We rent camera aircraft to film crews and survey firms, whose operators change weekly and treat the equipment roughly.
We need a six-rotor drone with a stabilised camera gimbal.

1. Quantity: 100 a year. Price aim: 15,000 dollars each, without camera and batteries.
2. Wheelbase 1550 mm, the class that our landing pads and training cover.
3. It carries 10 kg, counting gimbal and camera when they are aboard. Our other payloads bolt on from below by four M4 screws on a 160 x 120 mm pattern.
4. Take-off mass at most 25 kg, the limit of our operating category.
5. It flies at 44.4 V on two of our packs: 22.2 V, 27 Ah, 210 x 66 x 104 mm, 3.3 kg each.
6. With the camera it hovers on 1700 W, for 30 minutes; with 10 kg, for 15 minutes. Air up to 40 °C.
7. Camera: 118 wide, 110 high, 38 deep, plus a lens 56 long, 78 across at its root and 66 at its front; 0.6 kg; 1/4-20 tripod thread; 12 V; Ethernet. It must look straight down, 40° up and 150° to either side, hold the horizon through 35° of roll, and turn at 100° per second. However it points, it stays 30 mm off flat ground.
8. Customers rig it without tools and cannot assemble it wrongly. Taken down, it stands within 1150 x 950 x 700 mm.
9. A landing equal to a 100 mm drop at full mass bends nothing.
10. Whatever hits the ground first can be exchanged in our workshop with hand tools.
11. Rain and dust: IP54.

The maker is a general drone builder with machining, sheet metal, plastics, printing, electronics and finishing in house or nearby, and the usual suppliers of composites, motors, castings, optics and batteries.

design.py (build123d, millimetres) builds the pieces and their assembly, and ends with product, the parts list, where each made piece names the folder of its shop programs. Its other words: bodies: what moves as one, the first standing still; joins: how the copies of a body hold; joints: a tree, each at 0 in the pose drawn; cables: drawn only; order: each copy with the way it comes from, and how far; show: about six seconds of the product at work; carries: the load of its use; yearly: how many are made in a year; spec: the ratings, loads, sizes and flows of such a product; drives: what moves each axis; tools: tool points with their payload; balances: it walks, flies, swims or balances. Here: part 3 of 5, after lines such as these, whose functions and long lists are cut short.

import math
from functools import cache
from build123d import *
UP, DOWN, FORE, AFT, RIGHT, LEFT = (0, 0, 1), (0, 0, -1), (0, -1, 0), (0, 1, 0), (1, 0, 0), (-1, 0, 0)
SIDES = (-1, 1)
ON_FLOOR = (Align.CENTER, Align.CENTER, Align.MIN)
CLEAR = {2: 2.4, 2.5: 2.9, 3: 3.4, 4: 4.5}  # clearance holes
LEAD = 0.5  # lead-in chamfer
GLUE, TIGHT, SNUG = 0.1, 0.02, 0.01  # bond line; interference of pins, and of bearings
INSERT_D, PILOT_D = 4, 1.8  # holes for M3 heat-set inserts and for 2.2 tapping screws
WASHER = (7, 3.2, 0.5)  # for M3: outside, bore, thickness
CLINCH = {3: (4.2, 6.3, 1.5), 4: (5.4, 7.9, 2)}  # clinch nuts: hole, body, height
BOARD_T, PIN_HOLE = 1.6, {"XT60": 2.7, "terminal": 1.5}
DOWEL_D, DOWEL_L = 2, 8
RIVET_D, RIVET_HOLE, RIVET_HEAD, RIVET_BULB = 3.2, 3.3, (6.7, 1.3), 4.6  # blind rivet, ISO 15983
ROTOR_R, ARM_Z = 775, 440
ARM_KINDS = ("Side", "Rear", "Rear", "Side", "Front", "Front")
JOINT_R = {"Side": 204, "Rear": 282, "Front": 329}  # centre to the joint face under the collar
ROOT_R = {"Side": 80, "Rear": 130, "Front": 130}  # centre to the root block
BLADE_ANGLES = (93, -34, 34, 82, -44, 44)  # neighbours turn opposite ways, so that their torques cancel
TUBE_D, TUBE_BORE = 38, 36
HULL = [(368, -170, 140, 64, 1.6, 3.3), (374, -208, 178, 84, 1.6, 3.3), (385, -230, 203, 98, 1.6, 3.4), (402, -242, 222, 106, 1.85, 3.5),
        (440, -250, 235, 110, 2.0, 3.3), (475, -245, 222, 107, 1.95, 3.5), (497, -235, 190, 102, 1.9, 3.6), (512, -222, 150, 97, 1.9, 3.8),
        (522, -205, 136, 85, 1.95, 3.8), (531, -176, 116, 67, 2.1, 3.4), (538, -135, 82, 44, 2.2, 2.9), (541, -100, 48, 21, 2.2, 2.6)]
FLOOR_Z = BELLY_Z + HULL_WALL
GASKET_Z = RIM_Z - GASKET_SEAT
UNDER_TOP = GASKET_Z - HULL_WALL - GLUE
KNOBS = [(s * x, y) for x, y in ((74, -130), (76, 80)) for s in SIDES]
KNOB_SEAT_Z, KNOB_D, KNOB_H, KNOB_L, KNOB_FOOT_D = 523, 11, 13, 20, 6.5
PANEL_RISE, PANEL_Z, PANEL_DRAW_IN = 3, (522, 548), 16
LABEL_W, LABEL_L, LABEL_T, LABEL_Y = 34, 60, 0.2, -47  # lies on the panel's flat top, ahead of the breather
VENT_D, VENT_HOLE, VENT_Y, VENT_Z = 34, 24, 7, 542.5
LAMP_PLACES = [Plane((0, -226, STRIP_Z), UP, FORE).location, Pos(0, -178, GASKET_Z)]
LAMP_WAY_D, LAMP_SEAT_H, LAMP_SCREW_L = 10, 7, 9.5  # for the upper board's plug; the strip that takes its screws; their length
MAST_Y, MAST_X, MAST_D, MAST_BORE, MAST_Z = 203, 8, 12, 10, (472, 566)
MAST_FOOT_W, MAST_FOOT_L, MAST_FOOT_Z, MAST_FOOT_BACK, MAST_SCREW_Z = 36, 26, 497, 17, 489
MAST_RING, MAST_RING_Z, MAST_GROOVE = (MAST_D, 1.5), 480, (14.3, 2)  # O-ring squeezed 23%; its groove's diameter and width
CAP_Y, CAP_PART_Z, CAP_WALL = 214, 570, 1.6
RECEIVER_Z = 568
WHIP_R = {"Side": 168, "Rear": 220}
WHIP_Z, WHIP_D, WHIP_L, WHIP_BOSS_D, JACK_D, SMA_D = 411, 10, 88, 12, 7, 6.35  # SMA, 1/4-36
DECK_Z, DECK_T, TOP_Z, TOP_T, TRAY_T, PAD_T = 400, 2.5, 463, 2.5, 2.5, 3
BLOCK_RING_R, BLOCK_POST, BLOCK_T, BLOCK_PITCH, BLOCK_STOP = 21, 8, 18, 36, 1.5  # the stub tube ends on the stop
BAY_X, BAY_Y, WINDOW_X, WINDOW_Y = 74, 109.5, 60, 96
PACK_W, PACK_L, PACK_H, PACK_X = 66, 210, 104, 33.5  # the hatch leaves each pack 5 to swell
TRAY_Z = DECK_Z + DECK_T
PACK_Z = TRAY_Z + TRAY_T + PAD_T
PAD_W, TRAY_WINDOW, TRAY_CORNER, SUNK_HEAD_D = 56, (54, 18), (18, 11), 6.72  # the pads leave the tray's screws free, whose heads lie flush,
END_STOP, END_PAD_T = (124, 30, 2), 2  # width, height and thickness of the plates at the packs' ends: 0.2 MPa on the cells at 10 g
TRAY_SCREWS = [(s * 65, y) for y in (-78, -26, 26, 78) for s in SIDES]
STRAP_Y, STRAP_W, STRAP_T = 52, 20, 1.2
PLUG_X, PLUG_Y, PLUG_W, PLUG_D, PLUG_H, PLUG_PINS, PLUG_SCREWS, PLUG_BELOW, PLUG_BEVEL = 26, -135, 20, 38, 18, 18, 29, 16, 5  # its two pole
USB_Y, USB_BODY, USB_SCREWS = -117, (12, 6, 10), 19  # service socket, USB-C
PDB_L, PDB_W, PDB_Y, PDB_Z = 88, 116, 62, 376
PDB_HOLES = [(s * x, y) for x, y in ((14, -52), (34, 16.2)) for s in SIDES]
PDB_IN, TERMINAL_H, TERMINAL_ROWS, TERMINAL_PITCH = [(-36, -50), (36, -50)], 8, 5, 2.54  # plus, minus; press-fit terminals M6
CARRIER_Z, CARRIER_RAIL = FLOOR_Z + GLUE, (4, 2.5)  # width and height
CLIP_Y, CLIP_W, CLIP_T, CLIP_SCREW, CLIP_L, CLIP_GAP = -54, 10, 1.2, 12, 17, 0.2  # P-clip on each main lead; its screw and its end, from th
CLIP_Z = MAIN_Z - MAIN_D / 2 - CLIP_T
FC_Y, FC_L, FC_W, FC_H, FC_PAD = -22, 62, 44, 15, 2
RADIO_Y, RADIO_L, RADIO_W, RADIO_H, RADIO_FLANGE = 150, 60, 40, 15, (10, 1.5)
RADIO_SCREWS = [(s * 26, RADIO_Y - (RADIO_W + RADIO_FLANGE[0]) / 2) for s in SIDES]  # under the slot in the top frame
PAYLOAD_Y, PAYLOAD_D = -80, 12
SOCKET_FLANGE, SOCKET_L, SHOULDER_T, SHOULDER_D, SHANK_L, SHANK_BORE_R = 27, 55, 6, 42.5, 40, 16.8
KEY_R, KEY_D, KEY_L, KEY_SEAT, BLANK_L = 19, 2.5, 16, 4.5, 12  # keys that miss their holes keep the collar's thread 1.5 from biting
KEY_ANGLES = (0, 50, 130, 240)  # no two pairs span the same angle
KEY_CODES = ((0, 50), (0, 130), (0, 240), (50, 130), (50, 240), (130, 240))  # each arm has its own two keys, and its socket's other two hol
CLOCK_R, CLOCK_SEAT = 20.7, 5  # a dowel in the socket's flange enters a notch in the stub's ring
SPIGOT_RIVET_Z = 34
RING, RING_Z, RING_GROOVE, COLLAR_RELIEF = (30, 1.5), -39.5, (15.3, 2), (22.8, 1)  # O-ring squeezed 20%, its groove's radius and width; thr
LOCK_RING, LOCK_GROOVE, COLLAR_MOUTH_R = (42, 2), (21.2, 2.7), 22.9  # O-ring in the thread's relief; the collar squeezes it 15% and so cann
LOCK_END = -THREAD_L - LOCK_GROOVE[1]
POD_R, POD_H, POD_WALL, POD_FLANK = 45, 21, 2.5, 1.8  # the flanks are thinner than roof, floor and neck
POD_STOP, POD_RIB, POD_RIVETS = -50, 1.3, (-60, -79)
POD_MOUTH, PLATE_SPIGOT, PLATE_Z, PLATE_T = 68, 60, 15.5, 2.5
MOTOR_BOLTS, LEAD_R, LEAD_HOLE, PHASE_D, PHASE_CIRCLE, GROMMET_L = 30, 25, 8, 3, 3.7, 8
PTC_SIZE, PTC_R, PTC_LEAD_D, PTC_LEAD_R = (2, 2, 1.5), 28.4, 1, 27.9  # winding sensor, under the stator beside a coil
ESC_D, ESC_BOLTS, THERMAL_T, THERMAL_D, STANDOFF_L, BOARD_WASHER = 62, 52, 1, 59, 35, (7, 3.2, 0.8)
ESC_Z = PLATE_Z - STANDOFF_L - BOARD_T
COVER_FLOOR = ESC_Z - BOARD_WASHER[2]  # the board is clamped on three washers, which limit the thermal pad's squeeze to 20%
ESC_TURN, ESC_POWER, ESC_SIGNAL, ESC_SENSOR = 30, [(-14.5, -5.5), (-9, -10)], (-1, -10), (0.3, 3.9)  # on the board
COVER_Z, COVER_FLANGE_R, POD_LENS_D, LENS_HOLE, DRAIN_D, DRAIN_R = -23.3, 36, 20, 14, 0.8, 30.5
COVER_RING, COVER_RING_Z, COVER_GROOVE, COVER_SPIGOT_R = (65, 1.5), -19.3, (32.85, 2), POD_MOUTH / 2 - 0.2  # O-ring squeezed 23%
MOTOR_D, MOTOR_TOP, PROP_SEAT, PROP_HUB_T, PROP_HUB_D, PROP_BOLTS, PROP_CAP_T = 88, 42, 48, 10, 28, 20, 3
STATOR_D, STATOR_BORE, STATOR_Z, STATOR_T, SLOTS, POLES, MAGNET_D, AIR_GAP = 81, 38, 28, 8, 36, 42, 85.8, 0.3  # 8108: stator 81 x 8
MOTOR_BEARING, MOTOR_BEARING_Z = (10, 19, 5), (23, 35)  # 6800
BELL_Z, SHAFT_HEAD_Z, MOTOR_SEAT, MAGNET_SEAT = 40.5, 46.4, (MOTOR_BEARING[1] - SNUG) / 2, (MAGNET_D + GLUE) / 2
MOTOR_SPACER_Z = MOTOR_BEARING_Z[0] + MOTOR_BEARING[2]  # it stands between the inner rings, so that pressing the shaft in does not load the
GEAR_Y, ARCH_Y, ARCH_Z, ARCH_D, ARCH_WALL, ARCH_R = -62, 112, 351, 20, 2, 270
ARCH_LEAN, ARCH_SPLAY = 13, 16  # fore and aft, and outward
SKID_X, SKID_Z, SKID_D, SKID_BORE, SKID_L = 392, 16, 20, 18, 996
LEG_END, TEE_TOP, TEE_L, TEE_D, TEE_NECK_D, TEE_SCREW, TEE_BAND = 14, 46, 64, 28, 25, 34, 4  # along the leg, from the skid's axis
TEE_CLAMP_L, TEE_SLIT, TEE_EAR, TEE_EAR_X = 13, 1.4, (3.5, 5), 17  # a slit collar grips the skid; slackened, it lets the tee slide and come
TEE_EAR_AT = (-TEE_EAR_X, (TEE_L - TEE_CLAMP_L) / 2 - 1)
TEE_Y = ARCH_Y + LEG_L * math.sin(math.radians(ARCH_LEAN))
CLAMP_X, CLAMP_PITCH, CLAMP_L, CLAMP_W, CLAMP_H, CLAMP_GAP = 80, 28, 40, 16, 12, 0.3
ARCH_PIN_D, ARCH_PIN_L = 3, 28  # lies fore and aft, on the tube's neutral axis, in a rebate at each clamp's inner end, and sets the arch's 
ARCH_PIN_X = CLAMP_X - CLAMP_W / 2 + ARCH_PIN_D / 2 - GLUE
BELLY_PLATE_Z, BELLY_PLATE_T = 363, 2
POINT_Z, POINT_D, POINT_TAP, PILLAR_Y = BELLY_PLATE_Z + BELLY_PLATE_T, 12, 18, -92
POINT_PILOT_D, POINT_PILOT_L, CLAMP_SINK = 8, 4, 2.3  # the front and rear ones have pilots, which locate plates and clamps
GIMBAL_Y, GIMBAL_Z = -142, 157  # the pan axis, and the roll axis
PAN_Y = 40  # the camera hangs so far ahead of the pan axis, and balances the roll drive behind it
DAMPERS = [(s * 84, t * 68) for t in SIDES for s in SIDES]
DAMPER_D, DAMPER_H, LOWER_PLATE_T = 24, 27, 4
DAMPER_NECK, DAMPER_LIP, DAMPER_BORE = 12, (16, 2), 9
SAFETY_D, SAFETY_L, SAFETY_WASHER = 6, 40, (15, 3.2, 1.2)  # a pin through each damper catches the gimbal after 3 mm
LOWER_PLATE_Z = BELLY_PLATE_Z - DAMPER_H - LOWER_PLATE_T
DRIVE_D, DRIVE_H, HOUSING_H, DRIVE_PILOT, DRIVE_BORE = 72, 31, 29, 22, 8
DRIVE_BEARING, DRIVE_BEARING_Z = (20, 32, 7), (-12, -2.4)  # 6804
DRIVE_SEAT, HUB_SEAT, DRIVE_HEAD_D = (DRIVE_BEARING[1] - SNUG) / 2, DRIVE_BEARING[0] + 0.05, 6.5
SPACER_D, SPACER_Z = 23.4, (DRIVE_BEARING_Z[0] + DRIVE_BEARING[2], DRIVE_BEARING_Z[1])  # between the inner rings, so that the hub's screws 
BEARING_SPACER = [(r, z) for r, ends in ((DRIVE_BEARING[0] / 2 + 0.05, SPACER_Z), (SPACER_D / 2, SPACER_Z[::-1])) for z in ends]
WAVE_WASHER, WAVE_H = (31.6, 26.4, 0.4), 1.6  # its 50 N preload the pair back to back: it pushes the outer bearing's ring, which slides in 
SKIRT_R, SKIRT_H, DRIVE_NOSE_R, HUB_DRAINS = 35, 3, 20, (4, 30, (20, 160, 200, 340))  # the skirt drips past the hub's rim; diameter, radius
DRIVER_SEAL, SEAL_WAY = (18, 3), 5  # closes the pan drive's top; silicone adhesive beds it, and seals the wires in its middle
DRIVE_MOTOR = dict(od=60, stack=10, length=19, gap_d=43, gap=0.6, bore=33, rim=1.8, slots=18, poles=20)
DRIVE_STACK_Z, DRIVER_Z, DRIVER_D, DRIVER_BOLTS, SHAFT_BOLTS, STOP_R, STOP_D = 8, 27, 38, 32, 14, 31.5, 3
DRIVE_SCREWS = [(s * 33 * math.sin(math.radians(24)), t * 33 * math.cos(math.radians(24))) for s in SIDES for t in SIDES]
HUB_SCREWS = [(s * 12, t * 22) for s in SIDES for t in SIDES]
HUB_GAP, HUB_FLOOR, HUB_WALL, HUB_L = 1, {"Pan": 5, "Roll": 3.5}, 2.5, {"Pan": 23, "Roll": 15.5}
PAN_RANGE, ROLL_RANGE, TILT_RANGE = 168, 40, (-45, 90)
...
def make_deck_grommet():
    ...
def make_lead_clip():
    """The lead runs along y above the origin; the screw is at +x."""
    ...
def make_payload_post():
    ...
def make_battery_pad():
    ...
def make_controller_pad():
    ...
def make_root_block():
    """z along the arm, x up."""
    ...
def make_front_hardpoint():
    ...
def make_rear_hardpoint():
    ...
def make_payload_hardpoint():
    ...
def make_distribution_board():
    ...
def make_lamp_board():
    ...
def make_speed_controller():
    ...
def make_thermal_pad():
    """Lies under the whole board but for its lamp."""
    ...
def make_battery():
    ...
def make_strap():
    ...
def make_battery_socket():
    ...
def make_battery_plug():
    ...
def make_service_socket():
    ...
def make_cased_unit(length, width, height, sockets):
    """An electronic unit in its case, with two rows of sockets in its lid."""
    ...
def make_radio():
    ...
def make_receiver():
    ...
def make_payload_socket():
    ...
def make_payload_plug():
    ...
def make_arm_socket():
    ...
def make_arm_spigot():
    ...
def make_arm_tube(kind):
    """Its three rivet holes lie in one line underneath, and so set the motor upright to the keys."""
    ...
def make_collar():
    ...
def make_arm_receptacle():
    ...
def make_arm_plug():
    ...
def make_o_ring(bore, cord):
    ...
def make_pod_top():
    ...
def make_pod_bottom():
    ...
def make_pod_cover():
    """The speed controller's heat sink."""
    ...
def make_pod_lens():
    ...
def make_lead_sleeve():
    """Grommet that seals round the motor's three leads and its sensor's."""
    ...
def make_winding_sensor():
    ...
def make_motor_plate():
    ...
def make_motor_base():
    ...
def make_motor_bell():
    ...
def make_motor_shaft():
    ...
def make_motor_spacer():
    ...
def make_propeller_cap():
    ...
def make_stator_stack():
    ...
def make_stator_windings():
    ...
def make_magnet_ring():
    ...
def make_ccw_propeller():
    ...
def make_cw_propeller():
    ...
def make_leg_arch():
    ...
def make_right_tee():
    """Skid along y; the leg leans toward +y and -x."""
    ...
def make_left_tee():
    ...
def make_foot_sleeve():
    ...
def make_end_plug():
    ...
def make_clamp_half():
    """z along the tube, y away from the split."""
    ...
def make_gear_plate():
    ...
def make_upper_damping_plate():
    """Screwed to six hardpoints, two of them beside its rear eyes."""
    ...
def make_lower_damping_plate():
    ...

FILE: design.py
def make_damper():
    """Its necks button into the two plates; the upper one grips the safety pin, the lower one clears it."""
    r, neck, (lip, lip_t) = DAMPER_D / 2, DAMPER_NECK / 2, (DAMPER_LIP[0] / 2, DAMPER_LIP[1])
    low, high = -LOWER_PLATE_T, DAMPER_H + BELLY_PLATE_T
    with BuildPart() as damper:
        with BuildSketch(Plane.XZ):
            with BuildLine():
                Polyline((r - 3, 3), (r - 2, 3), (r - 2, 0), (neck, 0), (neck, low), (lip, low), (lip - 1, low - lip_t), (DAMPER_BORE / 2, low - lip_t), (DAMPER_BORE / 2, DAMPER_H - 2),
                         (SAFETY_D / 2, DAMPER_H), (SAFETY_D / 2, high + lip_t), (lip - 1, high + lip_t), (lip, high), (neck, high), (neck, DAMPER_H), (r - 2, DAMPER_H), (r - 2, DAMPER_H - 3), (r - 3, DAMPER_H - 3))
                ThreePointArc((r - 3, DAMPER_H - 3), (r, DAMPER_H / 2), (r - 3, 3))
            make_face()
        revolve(axis=Axis.Z)
    return damper.part


def make_safety_pin():
    with BuildPart() as pin:
        Cylinder(SAFETY_D / 2, SAFETY_L, align=ON_FLOOR)
        with Locations((0, 0, SAFETY_L), Rot(180, 0, 0)):
            drilled(3, 10)
    return pin.part


def make_drive_housing():
    with BuildPart() as housing:
        revolve(half_section(HOUSING), Axis.Z)
        with BuildSketch():  # the hub's rim runs in here, behind the skirt
            Circle(SKIRT_R)
            Circle(DRIVE_NOSE_R, mode=Mode.SUBTRACT)
        extrude(amount=-SKIRT_H, mode=Mode.SUBTRACT)
        with Locations(*[(x, y, HOUSING_H) for x, y in DRIVE_SCREWS]):
            tapped(3, 9)
        with Locations(facing((0, STOP_R, 0), DOWN)):
            pointed(STOP_D - TIGHT, 5)
    return housing.part


def make_drive_shaft():
    with BuildPart() as shaft:
        revolve(half_section(DRIVE_SHAFT), Axis.Z)
        with Locations(*[facing((x, y, DRIVE_SHAFT[0][1]), DOWN) for x, y in bolt_circle(SHAFT_BOLTS, 4, 45)]):
            tapped(2.5, 8)
    return shaft.part


def make_bearing_spacer():
    with BuildPart() as spacer:
        revolve(half_section(BEARING_SPACER), Axis.Z)
    return spacer.part


def make_driver_ring():
    with BuildPart() as ring:
        revolve(half_section(DRIVER_RING), Axis.Z)
        with Locations(*DRIVE_SCREWS):
            Hole(CLEAR[3] / 2, 50)
        with PolarLocations(DRIVER_BOLTS / 2, 3):
            Hole(2 / 2, 50)
    return ring.part


def make_driver_seal():
    with BuildPart() as seal:
        Cylinder(DRIVER_SEAL[0] / 2 - GLUE, DRIVER_SEAL[1], align=ON_FLOOR)
        Hole(SEAL_WAY / 2)
        with Locations((0, CONNECTOR_R)):
            Hole(CONNECTOR_D / 2)
    return seal.part


def make_hub(axis, lugs):
    """The cup that closes a drive's output side, in the drive's coordinates; lugs: where its stops lie, from +y."""
    low = -HUB_GAP - HUB_L[axis]
    floor, ring = low + HUB_FLOOR[axis], DRIVE_BEARING_Z[0]
    with BuildPart() as hub:
        with Locations((0, 0, low)):
            Cylinder(DRIVE_D / 2, HUB_L[axis], align=ON_FLOOR)
            Cylinder(DRIVE_PILOT / 2 - 0.03, 2, align=(Align.CENTER, Align.CENTER, Align.MAX))
        chamfer(hub.edges().filter_by(GeomType.CIRCLE).sort_by(Axis.Z)[0], 0.4)
        with BuildSketch(Plane.XY.offset(floor)):
            Circle(DRIVE_D / 2 - HUB_WALL)
            for angle in lugs:
                with Locations(Rot(0, 0, angle) * Pos(0, DRIVE_D / 2)):
                    SlotOverall(15, 5, rotation=90, mode=Mode.SUBTRACT)
            offset(amount=-3.2)
            offset(amount=3.2)  # cutter's radius in the corners
        extrude(amount=HUB_L[axis], mode=Mode.SUBTRACT)
        with BuildSketch(Plane.XY.offset(-HUB_GAP)):  # rebate for the housing's skirt
            Circle(DRIVE_D / 2 + 1)
            Circle(SKIRT_R - LEAD, mode=Mode.SUBTRACT)
        extrude(amount=-SKIRT_H, mode=Mode.SUBTRACT)
        with Locations((0, 0, floor)):
            Cylinder(SPACER_D / 2, ring - floor, align=ON_FLOOR)  # bears on the inner ring
        with Locations((0, 0, ring)):
            seat(HUB_SEAT, 1.5)
        with Locations(facing((0, 0, low - 2), DOWN)):
            drilled(19, ring - 4.5 - low + 2)
        Hole(DRIVE_BORE / 2, 50)
        with PolarLocations(SHAFT_BOLTS / 2, 4, 45):
            Hole(CLEAR[2.5] / 2, 50)
        with Locations(*[(x, y) if axis == "Pan" else (y, x) for x, y in HUB_SCREWS]):
            Hole((3 if axis == "Pan" else CLEAR[3]) / 2, 50)
        if axis == "Pan":
            with Locations(*on_circle(*HUB_DRAINS[1:])):
                Hole(HUB_DRAINS[0] / 2, 50)
    return hub.part


def make_pan_hub():
    return make_hub("Pan", [180])


def make_roll_hub():
    return make_hub("Roll", [s * (ROLL_RANGE + 10) for s in SIDES])


def make_pan_arm():
    side = PAN_W / 2 - LID_T
    with BuildPart() as arm:
        extrude(rounded_outline(PAN_ARM, Plane.YZ.offset(side)), amount=PAN_W - LID_T, dir=LEFT)
        extrude(rounded_outline(PAN_POCKET, Plane.YZ.offset(side)), amount=PAN_W - LID_T - 2, dir=LEFT, mode=Mode.SUBTRACT)
        with Locations((0, PAN_Y, PAN_TOP)):
            drilled(DRIVE_PILOT, PAN_SEAT)
            with Locations((0, PAN_WAY[0])):
                drilled(*PAN_WAY[1:])
            with Locations(*HUB_SCREWS):
                drilled(CLEAR[3], PAN_ROOF + 1)
        with Locations(*[facing((x, y, PAN_TOP - PAN_DEEP), DOWN) for x, y, _ in PAN_SCREWS[1::2]]):  # ways for the rear screws
            drilled(DRIVE_HEAD_D, 4)
        with Locations(facing((0, PAN_BACK, 0), FORE)):
            drilled(DRIVE_PILOT, 6)
        with Locations(*[facing((x, PAN_BACK + PAN_DEEP, z), AFT) for x, z in DRIVE_SCREWS]):
            drilled(DRIVE_HEAD_D, PAN_DEEP - PAN_FLANGE)
            drilled(CLEAR[3], PAN_DEEP)
        with Locations(*[facing((side, y, z), RIGHT) for y, z in PAN_LID_SCREWS]):
            tapped(2, 4.5)
    return arm.part


def make_pan_arm_lid():
    with BuildPart() as lid:
        extrude(rounded_outline(PAN_ARM), amount=LID_T, dir=UP)
        with Locations(*PAN_LID_SCREWS):
            Hole(CLEAR[2] / 2)
    return lid.part


def make_yoke_beam():
    with BuildPart() as beam:
        with Locations((0, BEAM_Y + BEAM_T / 2, 0)):
            Box(2 * (YOKE_X + REBATE), BEAM_T, YOKE_H)
        with BuildSketch(Plane.XZ.offset(-BEAM_Y)):
            RectangleRounded(140, YOKE_H - 2 * YOKE_WALL, 5)
            Rectangle(2 * YOKE_X + 10, 9)  # cable way
        extrude(amount=BEAM_T - 4.5, dir=AFT, mode=Mode.SUBTRACT)
        with BuildSketch(Plane.XZ.offset(-BEAM_Y)):
            with Locations((-50, 0), (50, 0)):
                RectangleRounded(40, YOKE_H - 2 * YOKE_WALL, 5)
        extrude(amount=BEAM_T - 2, dir=AFT, mode=Mode.SUBTRACT)
        with Locations(facing((0, BEAM_BACK, 0), AFT)):
            seat(DRIVE_PILOT, 5)
        with Locations(*[facing((x, BEAM_BACK, z), AFT) for z, x in HUB_SCREWS]):
            drilled(3, 5)
        with Locations(*[facing((s * (YOKE_X + REBATE), y, z), (s, 0, 0)) for s in SIDES for y, z in YOKE_SCREWS]):
            tapped(3, 7)
        with Locations(*[facing((s * (YOKE_X + REBATE), y, z), (s, 0, 0)) for s in SIDES for y, z in YOKE_DOWELS]):
            pointed(DOWEL_D - TIGHT, YOKE_DOWEL_SEAT)
        with Locations(*[facing((x, BEAM_Y, z), FORE) for x, z in BEAM_LID_SCREWS]):
            tapped(2, 4.5)
    return beam.part


def make_beam_lid():
    with BuildPart() as lid:
        with BuildSketch():
            Rectangle(2 * YOKE_X - 0.6, YOKE_H)
            with Locations(*BEAM_LID_SCREWS):
                Circle(CLEAR[2] / 2, mode=Mode.SUBTRACT)
        extrude(amount=LID_T)
    return lid.part


def yoke_outline(hand, x):
    """Barrel and bar, seen from the side."""
    with BuildSketch(Plane.YZ.offset(x)) as outline:
        Circle(BARREL_D[hand] / 2)
        Rectangle(BEAM_BACK, YOKE_H, align=(Align.MIN, Align.CENTER))
        fillet([v for v in outline.vertices() if 0 < v.X < BARREL_D[hand] / 2 and abs(v.Y) > 1], 6)
    return outline.sketch


def yoke_bevel(hand, lift):
    """All that lies outside the arm's flank and its bevelled rear corner, lifted by lift."""
    s, out = (1 if hand == "Right" else -1), YOKE_OUT[hand] + lift
    corners = [(out, -40), (out, YOKE_BEVEL_Y), (YOKE_END_X + lift, BEAM_BACK), (YOKE_END_X + lift, BEAM_BACK + 5), (130, BEAM_BACK + 5), (130, -40)]
    with BuildPart() as outside:
        extrude(rounded_outline([(s * x, y, 0) for x, y in corners]), amount=40, both=True)
    return outside.part


def make_yoke_arm(hand):
    s, out = (1 if hand == "Right" else -1), YOKE_OUT[hand]
    inner = TILT_X if hand == "Right" else YOKE_X
    outward, inward = (s, 0, 0), (-s, 0, 0)
    with BuildPart() as arm:
        extrude(yoke_outline(hand, s * out), amount=out - YOKE_X, dir=inward)
        with Locations(facing((s * inner, 0, 0), outward)):
            Cylinder(BARREL_D[hand] / 2, out - inner, align=ON_FLOOR)
        with BuildSketch(Plane.YZ.offset(s * out)) as pocket:  # cable way
            with Locations((BEAM_BACK - YOKE_WALL, 0)):
                RectangleRounded(BEAM_BACK - YOKE_WALL - 41, YOKE_H - 2 * YOKE_WALL, 3.2, align=(Align.MAX, Align.CENTER))
            with Locations((37, 0)):
                RectangleRounded(22, 18, 3.2)
        extrude(amount=out - YOKE_X - YOKE_FLOOR, dir=inward, mode=Mode.SUBTRACT)
        with BuildSketch(Plane.YZ.offset(s * out)):
            Rectangle(32, 9, align=(Align.MIN, Align.CENTER))
        extrude(amount=5 if hand == "Right" else 12, dir=inward, mode=Mode.SUBTRACT)
        with Locations(facing((s * inner, 0, 0), inward)):
            seat(TILT_SEAT, TILT_BEARING[2] * (2 if hand == "Right" else 1))
            drilled(23.5, out - inner)
        with Locations(facing((s * out, 0, 0), outward)):
            if hand == "Right":
                drilled(TILT_STATOR_SEAT, out - inner - TILT_STACK_Z)
                drilled(38, out - inner - 12)
            else:
                drilled(31, out - inner - 7)
        with Locations((s * YOKE_X, BEAM_Y - REBATE_ROOM, 0)):  # rebate for the beam
            Box(2 * REBATE, BEAM_T + 1, YOKE_H + 2, align=(Align.CENTER, Align.MIN, Align.CENTER), mode=Mode.SUBTRACT)
        with Locations(*[facing((s * out, y, z), outward) for y, z in YOKE_SCREWS]):
            drilled(CLEAR[3], out - YOKE_X)
        with Locations(facing((s * YOKE_X, *YOKE_DOWELS[0]), inward)):
            drilled(DOWEL_D + SNUG, YOKE_FLOOR + 1)
        with BuildSketch(Plane.YZ.offset(s * YOKE_X)):
            with Locations(YOKE_DOWELS[1]):
                SlotOverall(*YOKE_SLOT, rotation=90)
        extrude(amount=YOKE_FLOOR + 1, dir=outward, mode=Mode.SUBTRACT)
        with Locations(facing((s * out, YOKE_WAY_Y, 0), outward)):
            drilled(YOKE_WAY_D, out - YOKE_X)
        with Locations(*[facing((s * out, y, z), outward) for y, z in YOKE_LID_SCREWS[hand]]):
            tapped(2, 4.5)
        if hand == "Left":
            with Locations(facing(TILT_STOP, inward)):
                pointed(STOP_D - TIGHT, TILT_STOP_SEAT)
        add(yoke_bevel(hand, 0), mode=Mode.SUBTRACT)
    return arm.part


def make_yoke_lid(hand):
    s, out = (1 if hand == "Right" else -1), YOKE_OUT[hand]
    with BuildPart() as lid:
        extrude(yoke_outline(hand, s * YOKE_X), amount=40, dir=(s, 0, 0))
        add(yoke_bevel(hand, 0), mode=Mode.INTERSECT)
        add(yoke_bevel(hand, LID_T), mode=Mode.SUBTRACT)
        if hand == "Right":  # raised cap that carries the tilt driver
            with Locations(facing((out, 0, 0), RIGHT)):
                Cylinder(TILT_CAP_D / 2 - 1.6, TILT_CAP_X - out, align=ON_FLOOR)
            chamfer(lid.edges().filter_by(GeomType.CIRCLE).sort_by(Axis.X)[-1], 0.8)
            with Locations(facing((out, 0, 0), RIGHT)):
                Cylinder(DRIVER_D / 2 + 0.3, TILT_CAP_X - out - LID_T, align=ON_FLOOR, mode=Mode.SUBTRACT)
            with Locations(*[TILT_AT * Pos(x, y, TILT_DRIVER_Z) * Rot(180, 0, 0) for x, y in bolt_circle(DRIVER_BOLTS, 3)]):
                Cylinder(2.6, TILT_CAP_X - TILT_X - TILT_DRIVER_Z - 1, align=(Align.CENTER, Align.CENTER, Align.MAX))
                drilled(PILOT_D, 6)
        with Locations(*[facing((s * (out + 10), y, z), (s, 0, 0)) for y, z in YOKE_LID_SCREWS[hand]]):
            drilled(CLEAR[2], 11)
    return lid.part


def make_right_yoke_arm():
    return make_yoke_arm("Right")


def make_left_yoke_arm():
    return make_yoke_arm("Left")


def make_right_yoke_lid():
    return make_yoke_lid("Right")


def make_left_yoke_lid():
    return make_yoke_lid("Left")


def make_pivot_shaft(profile):
    with BuildPart() as shaft:
        revolve(half_section(profile), Axis.Z)
        with Locations(*[facing((x, y, profile[0][1]), DOWN) for x, y in PIVOT_SCREWS]):
            tapped(2.5, 6.5)
    return shaft.part


def make_tilt_shaft():
    return make_pivot_shaft(TILT_SHAFT)


def make_idle_shaft():
    return make_pivot_shaft(IDLE_SHAFT)


def make_pivot_block():
    """z toward the bearing, 0 at its inner ring; the posts stand along y."""
    with BuildPart() as block:
        with BuildSketch(Plane.XY.offset(-1)):
            RectangleRounded(PIVOT_L, PIVOT_H, 3)
        extrude(amount=-PIVOT_W)
        Cylinder(9.8, 1, align=(Align.CENTER, Align.CENTER, Align.MAX))
        seat(PIVOT_SEAT, 1.5)
        Hole(PIVOT_BORE / 2, 30)
        with Locations(*[facing((x, y, -1 - PIVOT_W), DOWN) for x, y in PIVOT_SCREWS]):
            drilled(PIVOT_HEAD_D, PIVOT_HEAD_H)
            drilled(CLEAR[2.5], PIVOT_W)
        with Locations(Pos(0, 0, -1 - PIVOT_W) * Rot(0, 0, PIVOT_SLOT_TURN)):  # lets the camera's lead out toward the back
            Box(PIVOT_H, *PIVOT_SLOT, align=(Align.MIN, Align.CENTER, Align.MIN), mode=Mode.SUBTRACT)
        with Locations(*[facing((0, s * PIVOT_H / 2, -1 - PIVOT_W / 2), (0, s, 0)) for s in SIDES]):
            tapped(4, 8.5)
    return block.part


def make_cage_post():
    with BuildPart() as post:
        revolve(half_section(CAGE_POST), Axis.Z)
    return post.part


def make_cage_bar():
    """z = 0 is the face toward the camera."""
    with BuildPart() as bar:
        with BuildSketch() as outline:
            Rectangle(2 * POST_X, BAR_W)
            with GridLocations(2 * POST_X, 0, 2, 1):
                Circle(BAR_BOSS_D / 2)
            fillet([v for v in outline.vertices() if abs(v.X) < POST_X], 6)
        extrude(amount=BAR_T)
        with BuildSketch():  # lightening pockets
            with Locations((-39, 0), (39, 0)):
                SlotOverall(42, BAR_W - 4)
        extrude(amount=BAR_POCKET, mode=Mode.SUBTRACT)
        with Locations(*[facing((s * POST_X, 0, 0), DOWN) for s in SIDES]):
            drilled(POST_D + 0.1, POST_SEAT)
            drilled(CLEAR[4], BAR_T)
        with GridLocations(2 * TOP_SCREW_X, 0, 2, 1):
            Hole(CLEAR[3] / 2)
        Hole(CLEAR[4] / 2)
    return bar.part


def make_camera_shoe():
    low, top = -BAR_Z, -CAMERA_H / 2
    with BuildPart() as shoe:
        with BuildSketch(Plane.XY.offset(low)):
            with Locations((0, sum(SHOE_Y) / 2)):
                RectangleRounded(SHOE_W, SHOE_Y[1] - SHOE_Y[0], 2)
        extrude(amount=top - low)
        with BuildSketch(Plane.XY.offset(low)):  # open channel between two lips
            with Locations((0, -BAR_W / 2 - 1)):
                RectangleRounded(SHOE_W - 8, 60, 5, align=(Align.CENTER, Align.MAX))
        extrude(amount=top - low - 4, mode=Mode.SUBTRACT)
        for width, depth in ((14, top - low - 5), (TRIPOD_HOLE, top - low)):  # slots for the screw's head and shank
            with BuildSketch(Plane.XY.offset(low)):
                with Locations((0, TRIPOD_Y)):
                    SlotCenterToCenter(SHOE_SLIDE, width, rotation=90)
            extrude(amount=depth, mode=Mode.SUBTRACT)
        with Locations(*[facing((s * TOP_SCREW_X, 0, low), DOWN) for s in SIDES]):
            tapped(3, 8)
    return shoe.part


def make_top_clamp():
    low = CAMERA_H / 2 + HUMP_H + TOP_CLAMP_GAP
    with BuildPart() as clamp:
        with BuildSketch(Plane.XY.offset(low)):
            RectangleRounded(TOP_CLAMP_W, 26, 3)
        extrude(amount=BAR_Z + BAR_T - low)
        with Locations((0, 0, BAR_Z)):  # straddles the bar
            Box(TOP_CLAMP_W + 2, BAR_W + 0.2, BAR_T, align=ON_FLOOR, mode=Mode.SUBTRACT)
        with GridLocations(2 * TOP_SCREW_X, 0, 2, 1):
            Hole(3 / 2, 100)
        Hole(4 / 2, 100)
    return clamp.part


def make_camera_body():
    with BuildPart() as camera:
        with Locations((0, sum(CAMERA_Y) / 2, 0)):
            Box(CAMERA_W, CAMERA_Y[1] - CAMERA_Y[0], CAMERA_H)
            fillet(camera.edges(), 3)
            with Locations((LENS_AT[0] / 2, 0, CAMERA_H / 2)):
                Box(44, 30, 2 * HUMP_H)
        chamfer(camera.edges().group_by(Axis.Z)[-1].filter_by(Axis.Y), 4)
        with Locations(facing((0, TRIPOD_Y, -CAMERA_H / 2), DOWN)):
            drilled(TRIPOD_D, 6)
        with Locations(PORT_AT):
            Box(*PORT_SIZE, align=(Align.CENTER, Align.CENTER, Align.MAX), mode=Mode.SUBTRACT)
    return camera.part


def make_camera_plug():
    with BuildPart() as plug:
        with BuildSketch():
            RectangleRounded(*CAMERA_PLUG[:2], 2)
        extrude(amount=CAMERA_PLUG[2])
        Box(PORT_SIZE[0] + TIGHT, PORT_SIZE[1] + TIGHT, PORT_SIZE[2] - LEAD, align=(Align.CENTER, Align.CENTER, Align.MAX))
    return plug.part


def make_motion_sensor():
    with BuildPart() as sensor:
        with BuildSketch():
            RectangleRounded(*SENSOR_SIZE[:2], 1)
        extrude(amount=-SENSOR_SIZE[2])
    return sensor.part


def make_camera_lens():
    r = LENS_D / 2
    with BuildPart() as lens:
        revolve(half_section([(0, 0), (r + 6, 0), (r + 6, 5), (r + 3, 7), (r + 3, 12), (r + 1, 13), (r + 1, 34), (r, 35), (r, LENS_L - 6), (r + LEAD, LENS_L - 6), (r + LEAD, LENS_L),
                              (r - 2, LENS_L), (r - 2, LENS_L - 3), (r - 8, LENS_L - 3), (r - 9, LENS_L - 5), (17, LENS_L - 6), (17, LENS_L - 9), (0, LENS_L - 9)]), Axis.Z)
    return lens.part


def make_front_glass():
    with BuildPart() as glass:
        with BuildSketch(Plane.XZ):
            with BuildLine():
                Polyline((0, LENS_L - 3), (0, LENS_L - 9), (17, LENS_L - 9), (17, LENS_L - 7))
                RadiusArc((17, LENS_L - 7), (0, LENS_L - 3), -39)
            make_face()
        revolve(axis=Axis.Z)
    return glass.part


def make_frameless_stack(od, stack, gap_d, slots, **_):
    with BuildPart() as laminations:
        with BuildSketch():
            Circle(od / 2)
            Circle(gap_d / 2, mode=Mode.SUBTRACT)
            with PolarLocations(gap_d / 2, slots):
                Rectangle(2.4, 1.2, mode=Mode.SUBTRACT)
        extrude(amount=stack)
    return laminations.part


def make_frameless_windings(od, stack, length, gap_d, rim, slots, **_):
    tall, outer, inner = (length - stack) / 2, od / 2 - rim, gap_d / 2 + 1.3
    with BuildPart() as windings:
        with Locations((0, 0, -tall / 2), (0, 0, stack + tall / 2)):
            Cylinder(outer, tall)
            Cylinder(inner, tall, mode=Mode.SUBTRACT)
        with Locations((0, 0, -tall), (0, 0, stack + tall)):
            with PolarLocations((outer + inner) / 2, slots):
                Box(outer - inner + 2, 0.8, tall * 1.5, mode=Mode.SUBTRACT)
    return windings.part


def make_frameless_rotor(stack, gap_d, gap, bore, poles, **_):
    outer = gap_d / 2 - gap
    with BuildPart() as rotor:
        with BuildSketch(Plane.XY.offset(-2)):
            Circle(outer)
            Circle(bore / 2, mode=Mode.SUBTRACT)
            with PolarLocations(outer, poles):
                Rectangle(outer - bore / 2, 0.5, mode=Mode.SUBTRACT)
        extrude(amount=stack + 4)
    return rotor.part


# ================================================================ standard parts
SCREW_HEADS = {"ISO4762": {2.5: (4.5, 2.5, 2), 3: (5.5, 3, 2.5), 4: (7, 4, 3)}, "ISO7380": {2.5: (4.7, 1.5, 1.5), 3: (5.7, 1.65, 2), 4: (7.6, 2.2, 2.5)},
               "ISO7045": {2: (4, 1.6, 1.3)}, "TAPPING": {2.2: (4.2, 1.8, 1.3)}, "UNC": {TRIPOD_D: (11, 3.4, 4)}}  # head diameter, height, drive


@cache
def make_screw(kind, d, length):
    head, high, key = SCREW_HEADS[kind][d]
    crown = [(head / 2, high - 0.3), (head / 2 - 0.3, high)] if kind == "ISO4762" else [(head / 2, high * 0.2), (head * 0.42, high * 0.65), (head * 0.28, high)]
    with BuildPart() as screw:
        revolve(half_section([(0, -length), (d * 0.38, -length), (d / 2, d * 0.12 - length), (d / 2, 0), (head / 2, 0), *crown, (0, high)]), Axis.Z)
        with BuildSketch(Plane.XY.offset(high)):
            RegularPolygon(key / 2, 6, major_radius=False)
        extrude(amount=-high * 0.55, mode=Mode.SUBTRACT)
    return screw.part


def make_sunk_screw(length):
    """ISO 10642 M3; z = 0 is the top of its head."""
    with BuildPart() as screw:
        revolve(half_section([(0, -length), (1.2, -length), (1.5, 0.3 - length), (1.5, 1.5 - SUNK_HEAD_D / 2), (SUNK_HEAD_D / 2, 0), (0, 0)]), Axis.Z)
        with BuildSketch():
            RegularPolygon(1, 6, major_radius=False)
        extrude(amount=-1.1, mode=Mode.SUBTRACT)
    return screw.part


def make_set_screw(d, length):
    with BuildPart() as screw:
        revolve(half_section([(0, -length), (d * 0.35, -length), (d / 2, d * 0.15 - length), (d / 2, 0), (0, 0)]), Axis.Z)
        with BuildSketch():
            RegularPolygon(d / 4, 6, major_radius=False)
        extrude(amount=-2, mode=Mode.SUBTRACT)
    return screw.part


def make_thumb_screw(head, high, length):
    with BuildPart() as screw:
        revolve(half_section([(0, -length), (1.2, -length), (1.5, 0.3 - length), (1.5, 0), (3.5, 0), (3.5, high * 0.35), (head / 2, high * 0.45), (head / 2, high - 0.6),
                              (head / 2 - 0.6, high), (0, high)]), Axis.Z)
        with Locations((0, 0, high * 0.4)):
            with PolarLocations(head / 2 + 0.2, 12):
                Cylinder(0.7, high, align=ON_FLOOR, mode=Mode.SUBTRACT)
    return screw.part


def make_standoff():
    with BuildPart() as standoff:
        with BuildSketch():
            RegularPolygon(4.5 / 2, 6, major_radius=False)
        extrude(amount=STANDOFF_L)
        Cylinder(1.5, 5, align=(Align.CENTER, Align.CENTER, Align.MAX))
        with Locations((0, 0, STANDOFF_L)):
            drilled(3, 8)
    return standoff.part


def make_insert(length):
    with BuildPart() as insert:
        Cylinder(INSERT_D / 2, length, align=(Align.CENTER, Align.CENTER, Align.MAX))
        Hole(3 / 2)
    return insert.part


def make_clinch_nut(size):
    hole, body, high = CLINCH[size]
    with BuildPart() as nut:
        revolve(half_section([(size / 2, -0.9), (hole / 2, -0.9), (hole / 2, 0), (body / 2, 0), (body / 2, high), (size / 2, high)]), Axis.Z)
    return nut.part


def make_rivet(grip):
    """As set, with its mandrel's head."""
    r, head, high = RIVET_D / 2, RIVET_HEAD[0] / 2, RIVET_HEAD[1]
    with BuildPart() as rivet:
        revolve(half_section([(0, 0.4), (1, 0.4), (1, high), (0.64 * head, 0.8 * high), (head, 0.45), (head, 0), (r, 0), (r, -grip), (RIVET_BULB / 2, -grip - 1.3), (r, -grip - RIVET_D),
                              (0.7, -grip - 4.5), (0, -grip - 4.5)]), Axis.Z)
    return rivet.part


def make_spring_pin(d, length):
    """ISO 8752, as fitted."""
    with BuildPart() as pin:
        add(make_dowel(d, length))
        Hole(0.3 * d)
        Box(d, 0.1 * d, length, align=(Align.MIN, Align.CENTER, Align.MIN), mode=Mode.SUBTRACT)
    return pin.part


def make_wave_washer():
    """Three waves, at their working height."""
    outside, bore, thick = WAVE_WASHER
    wave, turns = (WAVE_H - thick) / 2, [math.radians(10 * k) for k in range(36)]
    edges = [Edge.make_spline([(d / 2 * math.cos(a), d / 2 * math.sin(a), wave + wave * math.cos(3 * a)) for a in turns], periodic=True) for d in (bore, outside)]
    with BuildPart() as washer:
        extrude(Face.make_surface_from_curves(*edges), amount=thick, dir=UP)
    return washer.part


def make_dowel(d, length):
    with BuildPart() as pin:
        Cylinder(d / 2, length, align=ON_FLOOR)
        chamfer(pin.edges().filter_by(GeomType.CIRCLE), d / 10)
    return pin.part

def make_inner_ring(bore, outside, width):
    with BuildPart() as ring:
        r, mid = bore / 2, bore / 2 + (outside - bore) * 0.16
        revolve(half_section([(r + 0.3, 0), (mid, 0), (mid, width), (r + 0.3, width), (r, width - 0.3), (r, 0.3)]), Axis.Z)
    return ring.part


def make_outer_ring(bore, outside, width):
    with BuildPart() as ring:
        r, mid, land = outside / 2, bore / 2 + (outside - bore) * 0.16 + 0.1, outside / 2 - (outside - bore) * 0.16
        revolve(half_section([(mid, 0.3), (land, 0.3), (land, 0), (r - 0.3, 0), (r, 0.3), (r, width - 0.3), (r - 0.3, width), (land, width), (land, width - 0.3), (mid, width - 0.3)]), Axis.Z)
    return ring.part


def make_circlip():
    """DIN 471, 10 x 1."""
    with BuildPart() as ring:
        with BuildSketch():
            with Locations((0, 0.36)):
                Circle(6.24)
            with Locations((-2.7, -2.9), (2.7, -2.9)):
                Rectangle(3, 8, align=(Align.CENTER, Align.MAX))
            Circle(8.1, mode=Mode.INTERSECT)
            Circle(4.8, mode=Mode.SUBTRACT)
            Rectangle(2.4, 12, align=(Align.CENTER, Align.MAX), mode=Mode.SUBTRACT)
            with Locations((-2.7, -6), (2.7, -6)):
                Circle(0.75, mode=Mode.SUBTRACT)
        extrude(amount=1)
    return ring.part


# ================================================================ places
FLIP = Rot(180, 0, 0)
HOME = Location()
GIMBAL, MOUNT = Pos(0, GIMBAL_Y - PAN_Y, GIMBAL_Z), Pos(0, GIMBAL_Y, 0)
CAGE = GIMBAL * Pos(CAGE_X, 0, 0)
TILT_AT = Plane((TILT_X, 0, 0), AFT, RIGHT).location
TILT, IDLE = GIMBAL * TILT_AT, GIMBAL * Plane((-YOKE_X, 0, 0), AFT, LEFT).location
TILT_BEARINGS = [TILT, TILT * Pos(0, 0, TILT_BEARING[2]), IDLE]
DRIVES = [GIMBAL * Pos(0, PAN_Y, PAN_Z), GIMBAL * Plane((0, ROLL_Y, 0), LEFT, AFT).location]
JOINTS = [along_arm(k, JOINT_R[ARM_KINDS[k]]).location for k in ARMS]
ROOTS = [along_arm(k, ROOT_R[ARM_KINDS[k]]).location for k in ARMS]
PODS = [under_arm(k, ROTOR_R, ARM_Z) for k in ARMS]
ROTORS = [Pos(PODS[k].position) * Rot(0, 0, BLADE_ANGLES[k]) for k in ARMS]
ESCS = [at * Pos(0, 0, ESC_Z) * Rot(0, 0, -ESC_TURN) for at in PODS]
WHIPS = [under_arm(k, WHIP_R[ARM_KINDS[k]], WHIP_Z) for k in WHIP_ARMS]
OF_KIND = {kind: [k for k in ARMS if ARM_KINDS[k] == kind] for kind in JOINT_R}
STUB_L = {kind: JOINT_R[kind] - SOCKET_FLANGE - ROOT_R[kind] - BLOCK_STOP for kind in JOINT_R}
ARM_L = {kind: ROTOR_R + POD_STOP - JOINT_R[kind] - SHOULDER_T for kind in JOINT_R}
ARCHES = [Pos(0, GEAR_Y, ARCH_Z) * Rot(0, 0, turn) * Pos(0, -ARCH_Y) * Rot(-ARCH_LEAN, 0, 0) for turn in (0, 180)]
RIGHT_TEES = [Pos(SKID_X, GEAR_Y - TEE_Y, SKID_Z), Pos(-SKID_X, GEAR_Y + TEE_Y, SKID_Z) * Rot(0, 0, 180)]
LEFT_TEES = [Pos(-SKID_X, GEAR_Y - TEE_Y, SKID_Z), Pos(SKID_X, GEAR_Y + TEE_Y, SKID_Z) * Rot(0, 0, 180)]
TEE_LEGS = [(s, at * Rot(-ARCH_LEAN, 0, 0) * Rot(0, s * ARCH_SPLAY, 0)) for s, tees in ((-1, RIGHT_TEES), (1, LEFT_TEES)) for at in tees]
TEE_BOSSES = [leg * facing((s * (TEE_NECK_D / 2 + 3), 0, TEE_SCREW), (s, 0, 0)) for s, leg in TEE_LEGS]
TEE_EARS = [at * Pos(s * TEE_EAR_AT[0], TEE_EAR_AT[1]) for s, tees in ((1, RIGHT_TEES), (-1, LEFT_TEES)) for at in tees]
SKID_ENDS = [facing((s * SKID_X, GEAR_Y + t * SKID_L / 2, SKID_Z), (0, t, 0)) for s in SIDES for t in SIDES]
ALL_CLAMPS, CLAMP_SCREW_Z = CLAMPS["Front"] + CLAMPS["Rear"], ARCH_Z - CLAMP_H + CLAMP_SINK
SAFETY_TOP = POINT_Z + DAMPER_LIP[1]
SAFETY_ENDS = [MOUNT * Pos(x, y, z) * turn for z, turn in ((SAFETY_TOP, HOME), (SAFETY_TOP - SAFETY_L, FLIP)) for x, y in DAMPERS]
CONNECTORS = [DRIVES[0] * Pos(0, CONNECTOR_R, DRIVER_Z), GIMBAL * facing((0, ROLL_Y + DRIVER_Z, CONNECTOR_R), AFT),
              *[GIMBAL * facing((s * CONNECTOR_AT[0], CONNECTOR_AT[1], 0), FORE) for s in (1, -1)]]
MAST_SCREWS = [facing((s * MAST_X, MAST_Y + MAST_FOOT_BACK, MAST_SCREW_Z), AFT) for s in SIDES]
LENS = CAGE * facing((LENS_AT[0], CAMERA_Y[0], LENS_AT[1]), FORE)
HANDS = ((1, "Right"), (-1, "Left"))
OVER = Pos(0, 0, 2 * ARM_Z) * Rot(0, 180, 0)  # turned over about the arms' level
PACK_ENDS = [Rot(0, 0, turn) * Pos(0, BAY_Y, TOP_Z + TOP_T) for turn in (180, 0)]
CLIPS = [Pos(x, CLIP_Y, CLIP_Z) * Rot(0, 0, 180 * (x < 0)) for x, _ in PDB_IN]
CLIP_TOP = CLIP_Z + 2 * CLIP_T + CLIP_GAP


def spread(places, spots, z, turn=HOME):
    """A pattern of (x, y) spots at height z on each of the places."""
    return [at * Pos(x, y, z) * turn for at in places for x, y in spots]


if __name__ == "__main__":
    def each(piece, places):
        return [at * piece for at in places]

    assembly = Compound(children=[
        HOME * make_lower_shell(),  # Lower shell-1
        HOME * make_upper_shell(),  # Upper shell-1
        *each(make_nose_seam_strip(), [HOME, OVER]),  # Nose seam strip
        *each(make_front_seam_strip(), [HOME, OVER]),  # Front seam strip
        *each(make_rear_seam_strip(), [HOME, OVER]),  # Rear seam strip
        HOME * make_tail_seam_strip(),  # Tail seam strip-1
        *each(make_stub_ring(), [along_arm(k, STUB_END[k]).location for k in ARMS]),  # Stub ring
        HOME * make_right_gear_saddle(),  # Right gear saddle-1
        HOME * make_left_gear_saddle(),  # Left gear saddle-1
        HOME * make_board_carrier(),  # Board carrier-1
        *each(make_whip_boss(), WHIPS),  # Whip boss
        *each(make_knob_boss(), spread([HOME], KNOBS, UNDER_TOP)),  # Knob boss
        LAMP_PLACES[1] * Pos(0, 0, UNDER_TOP - GASKET_Z) * make_lamp_seat(),  # Lamp seat-1
        HOME * make_mast_foot(),  # Mast foot-1
        HOME * make_canopy(),  # Canopy-1
        HOME * make_oval_lens(),  # Oval lens-1
        HOME * make_strip_lens(),  # Strip lens-1
        HOME * make_lamp_bracket(),  # Lamp bracket-1
        Pos(0, 0, GASKET_Z) * make_canopy_gasket(),  # Canopy gasket-1
        Pos(0, VENT_Y, VENT_Z) * make_vent(),  # Breather-1
        Pos(0, LABEL_Y, HULL[-1][0] + PANEL_RISE) * make_warning_label(),  # Warning label-1
        *each(make_tube(*WASHER), spread([HOME], KNOBS, KNOB_SEAT_Z)),  # Knob washer
        *each(make_thumb_screw(KNOB_D, KNOB_H, KNOB_L), spread([HOME], KNOBS, KNOB_SEAT_Z + WASHER[2])),  # Canopy knob
        *each(make_insert(6), spread([HOME], KNOBS, UNDER_TOP)),  # Canopy insert
        *each(make_lamp_board(), LAMP_PLACES),  # Lamp board
        *each(make_screw("TAPPING", 2.2, LAMP_SCREW_L), [at * Pos(0, 0, -BOARD_T) * FLIP for at in LAMP_SCREWS[:2]] + LAMP_SCREWS[2:]),  # Lamp screw
        *each(make_mast_post(), [Pos(s * MAST_X, MAST_Y, MAST_Z[0]) for s in SIDES]),  # Mast post
        *each(make_o_ring(*MAST_RING), MAST_SEALS),  # Mast seal
        *each(make_insert(4), MAST_SCREWS),  # Mast insert
        *each(make_set_screw(3, 12), [at * Pos(0, 0, 12 + MAST_D / 2 - MAST_FOOT_BACK) for at in MAST_SCREWS]),  # Mast screw
        Pos(0, CAP_Y, 0) * make_antenna_base(),  # Antenna base-1
        Pos(0, CAP_Y, 0) * make_antenna_lid(),  # Antenna lid-1
        Pos(0, CAP_Y, RECEIVER_Z) * make_receiver(),  # Satellite receiver-1
        *each(make_whip_jack(), WHIPS),  # Whip jack
        *each(make_whip(), [at * Pos(0, 0, -1.5) for at in WHIPS]),  # Whip antenna
        Pos(0, 0, DECK_Z) * make_deck(),  # Deck-1
        Pos(0, 0, TOP_Z) * make_top_frame(),  # Top frame-1
        *each(make_root_block(), ROOTS),  # Root block
        *each(make_screw("ISO7380", 4, 8), spread([HOME], BLOCK_SCREWS, DECK_Z, FLIP)),  # Deck screw
        *each(make_screw("ISO7380", 4, 10), spread([HOME], BLOCK_SCREWS, TOP_Z + TOP_T)),  # Frame screw
        *each(make_clinch_nut(3), spread([HOME], TRAY_SCREWS, DECK_Z, FLIP)),  # Tray nut
        *each(make_clinch_nut(4), spread([HOME], DECK_POINTS, TRAY_Z)),  # Gear nut
        Pos(0, 0, TRAY_Z) * make_battery_tray(),  # Battery tray-1
        *each(make_sunk_screw(8), spread([HOME], TRAY_SCREWS, TRAY_Z + TRAY_T)),  # Tray screw
        *each(make_pack_stop(), PACK_ENDS),  # Pack stop
        *each(make_stop_pad(), [at * Plane((0, -END_STOP[2], -TOP_T / 2), RIGHT, FORE).location for at in PACK_ENDS]),  # Stop pad
        *each(make_screw("ISO7380", 3, 6), spread([HOME], END_SCREWS, TOP_Z + TOP_T + END_STOP[2])),  # Stop screw
        *each(make_deck_grommet(), [Pos(0, 0, DECK_Z) * at for at in GROMMETS]),  # Deck grommet
        *each(make_lead_clip(), CLIPS),  # Lead clip
        *each(make_insert(6), spread([HOME], CLIP_SCREWS, CLIP_Z)),  # Clip insert
        *each(make_tube(*WASHER), spread([HOME], CLIP_SCREWS, CLIP_TOP)),  # Clip washer
        *each(make_screw("ISO7380", 3, 8), spread([HOME], CLIP_SCREWS, CLIP_TOP + WASHER[2])),  # Clip screw
        *each(make_payload_post(), spread([HOME], MOUNT_POSTS, DECK_Z)),  # Payload post
        *each(make_screw("ISO7380", 4, 12), spread([HOME], MOUNT_POSTS, TRAY_Z)),  # Payload post screw
        *each(make_battery_pad(), [Pos(s * PACK_X, 0, PACK_Z - PAD_T) for s in SIDES]),  # Battery pad
        *each(make_battery(), [Pos(s * PACK_X, 0, PACK_Z) for s in SIDES]),  # Battery
        *each(make_strap(), [Pos(0, s * STRAP_Y, 0) for s in SIDES]),  # Battery strap
        # the right socket is turned round, so that like packs join in series
        *each(make_battery_socket(), [Pos(s * PLUG_X, PLUG_Y, TOP_Z + TOP_T) * Rot(0, 0, 90 + 90 * s) for s in SIDES]),  # Battery socket
        Pos(0, USB_Y, TOP_Z + TOP_T) * make_service_socket(),  # Service socket-1
        *each(make_screw("ISO7380", 2.5, 5), spread([HOME], PLUG_HOLES, TOP_Z + TOP_T + 2)),  # Socket screw
        *each(make_battery_plug(), [Pos(s * PLUG_X, PLUG_Y, TOP_Z + TOP_T + 2) * Rot(0, 0, 90 + 90 * s) for s in SIDES]),  # Battery plug
        Pos(0, PDB_Y, PDB_Z) * make_distribution_board(),  # Distribution board-1
        *each(make_insert(4), spread([Pos(0, PDB_Y, 0)], PDB_HOLES, PDB_Z)),  # Board insert
        *each(make_screw("ISO7380", 3, 6), spread([Pos(0, PDB_Y, 0)], PDB_HOLES, PDB_Z + BOARD_T)),  # Board screw
        Pos(0, FC_Y, FLOOR_Z) * make_controller_pad(),  # Controller pad-1
        Pos(0, FC_Y, FLOOR_Z + FC_PAD) * make_cased_unit(FC_L, FC_W, FC_H, 6),  # Flight controller-1
        Pos(0, RADIO_Y, TRAY_Z) * make_radio(),  # Radio-1
        *each(make_clinch_nut(3), spread([HOME], RADIO_SCREWS, DECK_Z, FLIP)),  # Radio nut
        *each(make_screw("ISO7380", 3, 6), spread([HOME], RADIO_SCREWS, TRAY_Z + RADIO_FLANGE[1])),  # Radio screw
        Pos(0, PAYLOAD_Y, CARRIER_Z) * make_payload_socket(),  # Payload socket-1
        Pos(0, PAYLOAD_Y, CARRIER_Z) * make_payload_plug(),  # Payload plug-1
        *each(make_front_hardpoint(), spread([HOME], POINTS["Front"], POINT_Z)),  # Front hardpoint
        *each(make_rear_hardpoint(), spread([HOME], POINTS["Rear"], POINT_Z)),  # Rear hardpoint
        *each(make_payload_hardpoint(), spread([HOME], POINTS["Payload"], POINT_Z)),  # Payload hardpoint
        *each(make_tube(TUBE_D, TUBE_BORE, STUB_L["Side"]), [ROOTS[k] * Pos(0, 0, BLOCK_STOP) for k in OF_KIND["Side"]]),  # Side stub tube
        *each(make_tube(TUBE_D, TUBE_BORE, STUB_L["Rear"]), [ROOTS[k] * Pos(0, 0, BLOCK_STOP) for k in OF_KIND["Rear"]]),  # Rear stub tube
        *each(make_tube(TUBE_D, TUBE_BORE, STUB_L["Front"]), [ROOTS[k] * Pos(0, 0, BLOCK_STOP) for k in OF_KIND["Front"]]),  # Front stub tube
        *each(make_arm_socket(), JOINTS),  # Arm socket
        *each(make_dowel(DOWEL_D, DOWEL_L), spread(JOINTS, [(-CLOCK_R, 0)], CLOCK_SEAT - SOCKET_FLANGE - DOWEL_L)),  # Socket dowel
        *each(make_dowel(KEY_D, BLANK_L), [at * Pos(x, y, -BLANK_L) for at, code in zip(JOINTS, KEY_CODES) for x, y in on_circle(KEY_R, [a for a in KEY_ANGLES if a not in code])]),  # Key blank
        *each(make_arm_receptacle(), JOINTS),  # Arm receptacle
        *each(make_arm_spigot(), JOINTS),  # Arm spigot
        *each(make_arm_plug(), JOINTS),  # Arm plug
        *each(make_o_ring(*RING), spread(JOINTS, [(0, 0)], RING_Z)),  # Arm seal
        *each(make_dowel(KEY_D, KEY_L), [at * Pos(x, y, KEY_SEAT - KEY_L) for at, code in zip(JOINTS, KEY_CODES) for x, y in on_circle(KEY_R, code)]),  # Arm key
        *each(make_o_ring(*LOCK_RING), spread(JOINTS, [(0, 0)], LOCK_END + LOCK_RING[1] / 2)),  # Collar ring
        *each(make_collar(), JOINTS),  # Collar
        *each(make_arm_tube("Side"), [JOINTS[k] * Pos(0, 0, SHOULDER_T) for k in OF_KIND["Side"]]),  # Side arm tube
        *each(make_arm_tube("Rear"), [JOINTS[k] * Pos(0, 0, SHOULDER_T) for k in OF_KIND["Rear"]]),  # Rear arm tube
        *each(make_arm_tube("Front"), [JOINTS[k] * Pos(0, 0, SHOULDER_T) for k in OF_KIND["Front"]]),  # Front arm tube
        *each(make_pod_top(), PODS),  # Pod top
        *each(make_pod_bottom(), PODS),  # Pod bottom
        *each(make_rivet(TUBE_D / 2 - SHANK_BORE_R), [at * facing((-TUBE_D / 2, 0, SPIGOT_RIVET_Z), LEFT) for at in JOINTS]),  # Spigot rivet
        *each(make_rivet(POD_H - TUBE_BORE / 2), spread(PODS, [(x, 0) for x in POD_RIVETS], -POD_H, FLIP)),  # Pod rivet
        *each(make_motor_plate(), PODS),  # Motor plate
        *each(make_thermal_pad(), spread(PODS, [(0, 0)], COVER_FLOOR)),  # Thermal pad
        *each(make_tube(*BOARD_WASHER), spread(PODS, bolt_circle(ESC_BOLTS, 3), COVER_FLOOR)),  # Board washer
        *each(make_speed_controller(), ESCS),  # Speed controller
        *each(make_standoff(), spread(PODS, bolt_circle(ESC_BOLTS, 3), PLATE_Z, FLIP)),  # Pod standoff
        *each(make_pod_cover(), PODS),  # Pod cover
        *each(make_o_ring(*COVER_RING), spread(PODS, [(0, 0)], COVER_RING_Z)),  # Cover seal
        *each(make_pod_lens(), PODS),  # Pod lens
        *each(make_screw("ISO7380", 3, 10), spread(PODS, bolt_circle(ESC_BOLTS, 3), COVER_Z, FLIP)),  # Cover screw
        *each(make_motor_base(), PODS),  # Motor base
        *each(make_lead_sleeve(), spread(PODS, [(-LEAD_R, 0)], PLATE_Z - LEAD)),  # Lead sleeve
        *each(make_screw("ISO7380", 4, 10), spread(PODS, bolt_circle(MOTOR_BOLTS, 4), POD_H - PLATE_T, FLIP)),  # Motor screw
        *each(make_stator_stack(), PODS),  # Motor stator
        *each(make_stator_windings(), PODS),  # Motor windings
        *each(make_winding_sensor(), spread(PODS, [(-PTC_R, 0)], STATOR_Z)),  # Winding sensor
        *each(make_outer_ring(*MOTOR_BEARING), [at * Pos(0, 0, z) for at in PODS for z in MOTOR_BEARING_Z]),  # Motor bearing outer ring
        *each(make_inner_ring(*MOTOR_BEARING), [at * Pos(0, 0, z) for at in PODS for z in MOTOR_BEARING_Z]),  # Motor bearing inner ring
        *each(make_motor_spacer(), spread(ROTORS, [(0, 0)], MOTOR_SPACER_Z)),  # Motor spacer
        *each(make_motor_bell(), ROTORS),  # Motor bell
        *each(make_magnet_ring(), ROTORS),  # Motor magnet ring
        *each(make_motor_shaft(), ROTORS),  # Motor shaft
        *each(make_tube(13, 10, 0.5), spread(ROTORS, [(0, 0)], BELL_Z - 0.5)),  # Motor shim
        *each(make_circlip(), spread(ROTORS, [(0, 0)], MOTOR_BEARING_Z[0] - 1)),  # Motor circlip
        *each(make_ccw_propeller(), spread(ROTORS[::2], [(0, 0)], PROP_SEAT + PROP_HUB_T / 2)),  # Propeller CCW
        *each(make_cw_propeller(), spread(ROTORS[1::2], [(0, 0)], PROP_SEAT + PROP_HUB_T / 2)),  # Propeller CW
        *each(make_propeller_cap(), spread(ROTORS, [(0, 0)], PROP_SEAT + PROP_HUB_T)),  # Propeller cap
        *each(make_screw("ISO7380", 3, 20), spread(ROTORS, bolt_circle(PROP_BOLTS, 4, 45), PROP_SEAT + PROP_HUB_T + PROP_CAP_T)),  # Propeller screw
        *each(make_leg_arch(), ARCHES),  # Leg arch
        *each(make_right_tee(), RIGHT_TEES),  # Right tee
        *each(make_left_tee(), LEFT_TEES),  # Left tee
        *each(make_insert(4), TEE_BOSSES),  # Tee insert
        *each(make_thumb_screw(9, 8, 10), TEE_BOSSES),  # Tee screw
        *each(make_insert(4), [at * Pos(0, 0, -TEE_SLIT / 2 - TEE_EAR[1]) * FLIP for at in TEE_EARS]),  # Skid insert
        *each(make_screw("ISO4762", 3, 10), [at * Pos(0, 0, TEE_SLIT / 2 + TEE_EAR[0]) for at in TEE_EARS]),  # Skid screw
        *each(make_tube(SKID_D, SKID_BORE, SKID_L), [at * FLIP for at in SKID_ENDS[::2]]),  # Skid
        *each(make_foot_sleeve(), [at * FLIP for at in SKID_ENDS]),  # Foot sleeve
        *each(make_end_plug(), SKID_ENDS),  # End plug
        *each(make_clamp_half(), [Plane((x, y, ARCH_Z), AFT, way).location for way in (RIGHT, LEFT) for x, y in ALL_CLAMPS]),  # Clamp half
        *each(make_spring_pin(ARCH_PIN_D, ARCH_PIN_L), [facing((s * ARCH_PIN_X, y - ARCH_PIN_L / 2, ARCH_Z), AFT) for y in ARCH_YS.values() for s in SIDES]),  # Arch pin
        *each(make_screw("ISO7380", 4, 35), spread([HOME], POINTS["Front"], CLAMP_SCREW_Z, FLIP)),  # Clamp screw
        *each(make_screw("ISO4762", 4, 65), spread([HOME], POINTS["Rear"], CLAMP_SCREW_Z, FLIP)),  # Rear clamp screw
        *each(make_screw("ISO4762", 4, 45), spread([HOME], POINTS["Payload"], BELLY_PLATE_Z, FLIP)),  # Payload screw
        Pos(0, ARCH_YS["Rear"], BELLY_PLATE_Z) * make_gear_plate(),  # Gear plate-1
        Pos(0, GIMBAL_Y, BELLY_PLATE_Z) * make_upper_damping_plate(),  # Upper damping plate-1
        Pos(0, GIMBAL_Y, LOWER_PLATE_Z) * make_lower_damping_plate(),  # Lower damping plate-1
        *each(make_damper(), spread([MOUNT], DAMPERS, BELLY_PLATE_Z - DAMPER_H)),  # Damper
        *each(make_safety_pin(), spread([MOUNT], DAMPERS, SAFETY_TOP - SAFETY_L)),  # Safety pin
        *each(make_tube(*SAFETY_WASHER), SAFETY_ENDS),  # Damper washer
        *each(make_screw("ISO7380", 3, 8), [at * Pos(0, 0, SAFETY_WASHER[2]) for at in SAFETY_ENDS]),  # Damper screw
        *each(make_drive_housing(), DRIVES),  # Drive housing
        *each(make_drive_shaft(), DRIVES),  # Drive shaft
        *each(make_bearing_spacer(), DRIVES),  # Bearing spacer
        *each(make_wave_washer(), spread(DRIVES, [(0, 0)], SPACER_Z[0])),  # Wave washer
        *each(make_driver_ring(), DRIVES),  # Driver ring
        DRIVES[0] * Pos(0, 0, DRIVER_RING[-1][1] - DRIVER_SEAL[1]) * make_driver_seal(),  # Driver seal-1
        *each(make_dowel(STOP_D, 10), spread(DRIVES, [(0, STOP_R)], -5)),  # Stop pin
        *each(make_frameless_stack(**DRIVE_MOTOR), spread(DRIVES, [(0, 0)], DRIVE_STACK_Z)),  # Drive stator
        *each(make_frameless_windings(**DRIVE_MOTOR), spread(DRIVES, [(0, 0)], DRIVE_STACK_Z)),  # Drive windings
        *each(make_frameless_rotor(**DRIVE_MOTOR), spread(DRIVES, [(0, 0)], DRIVE_STACK_Z)),  # Drive rotor
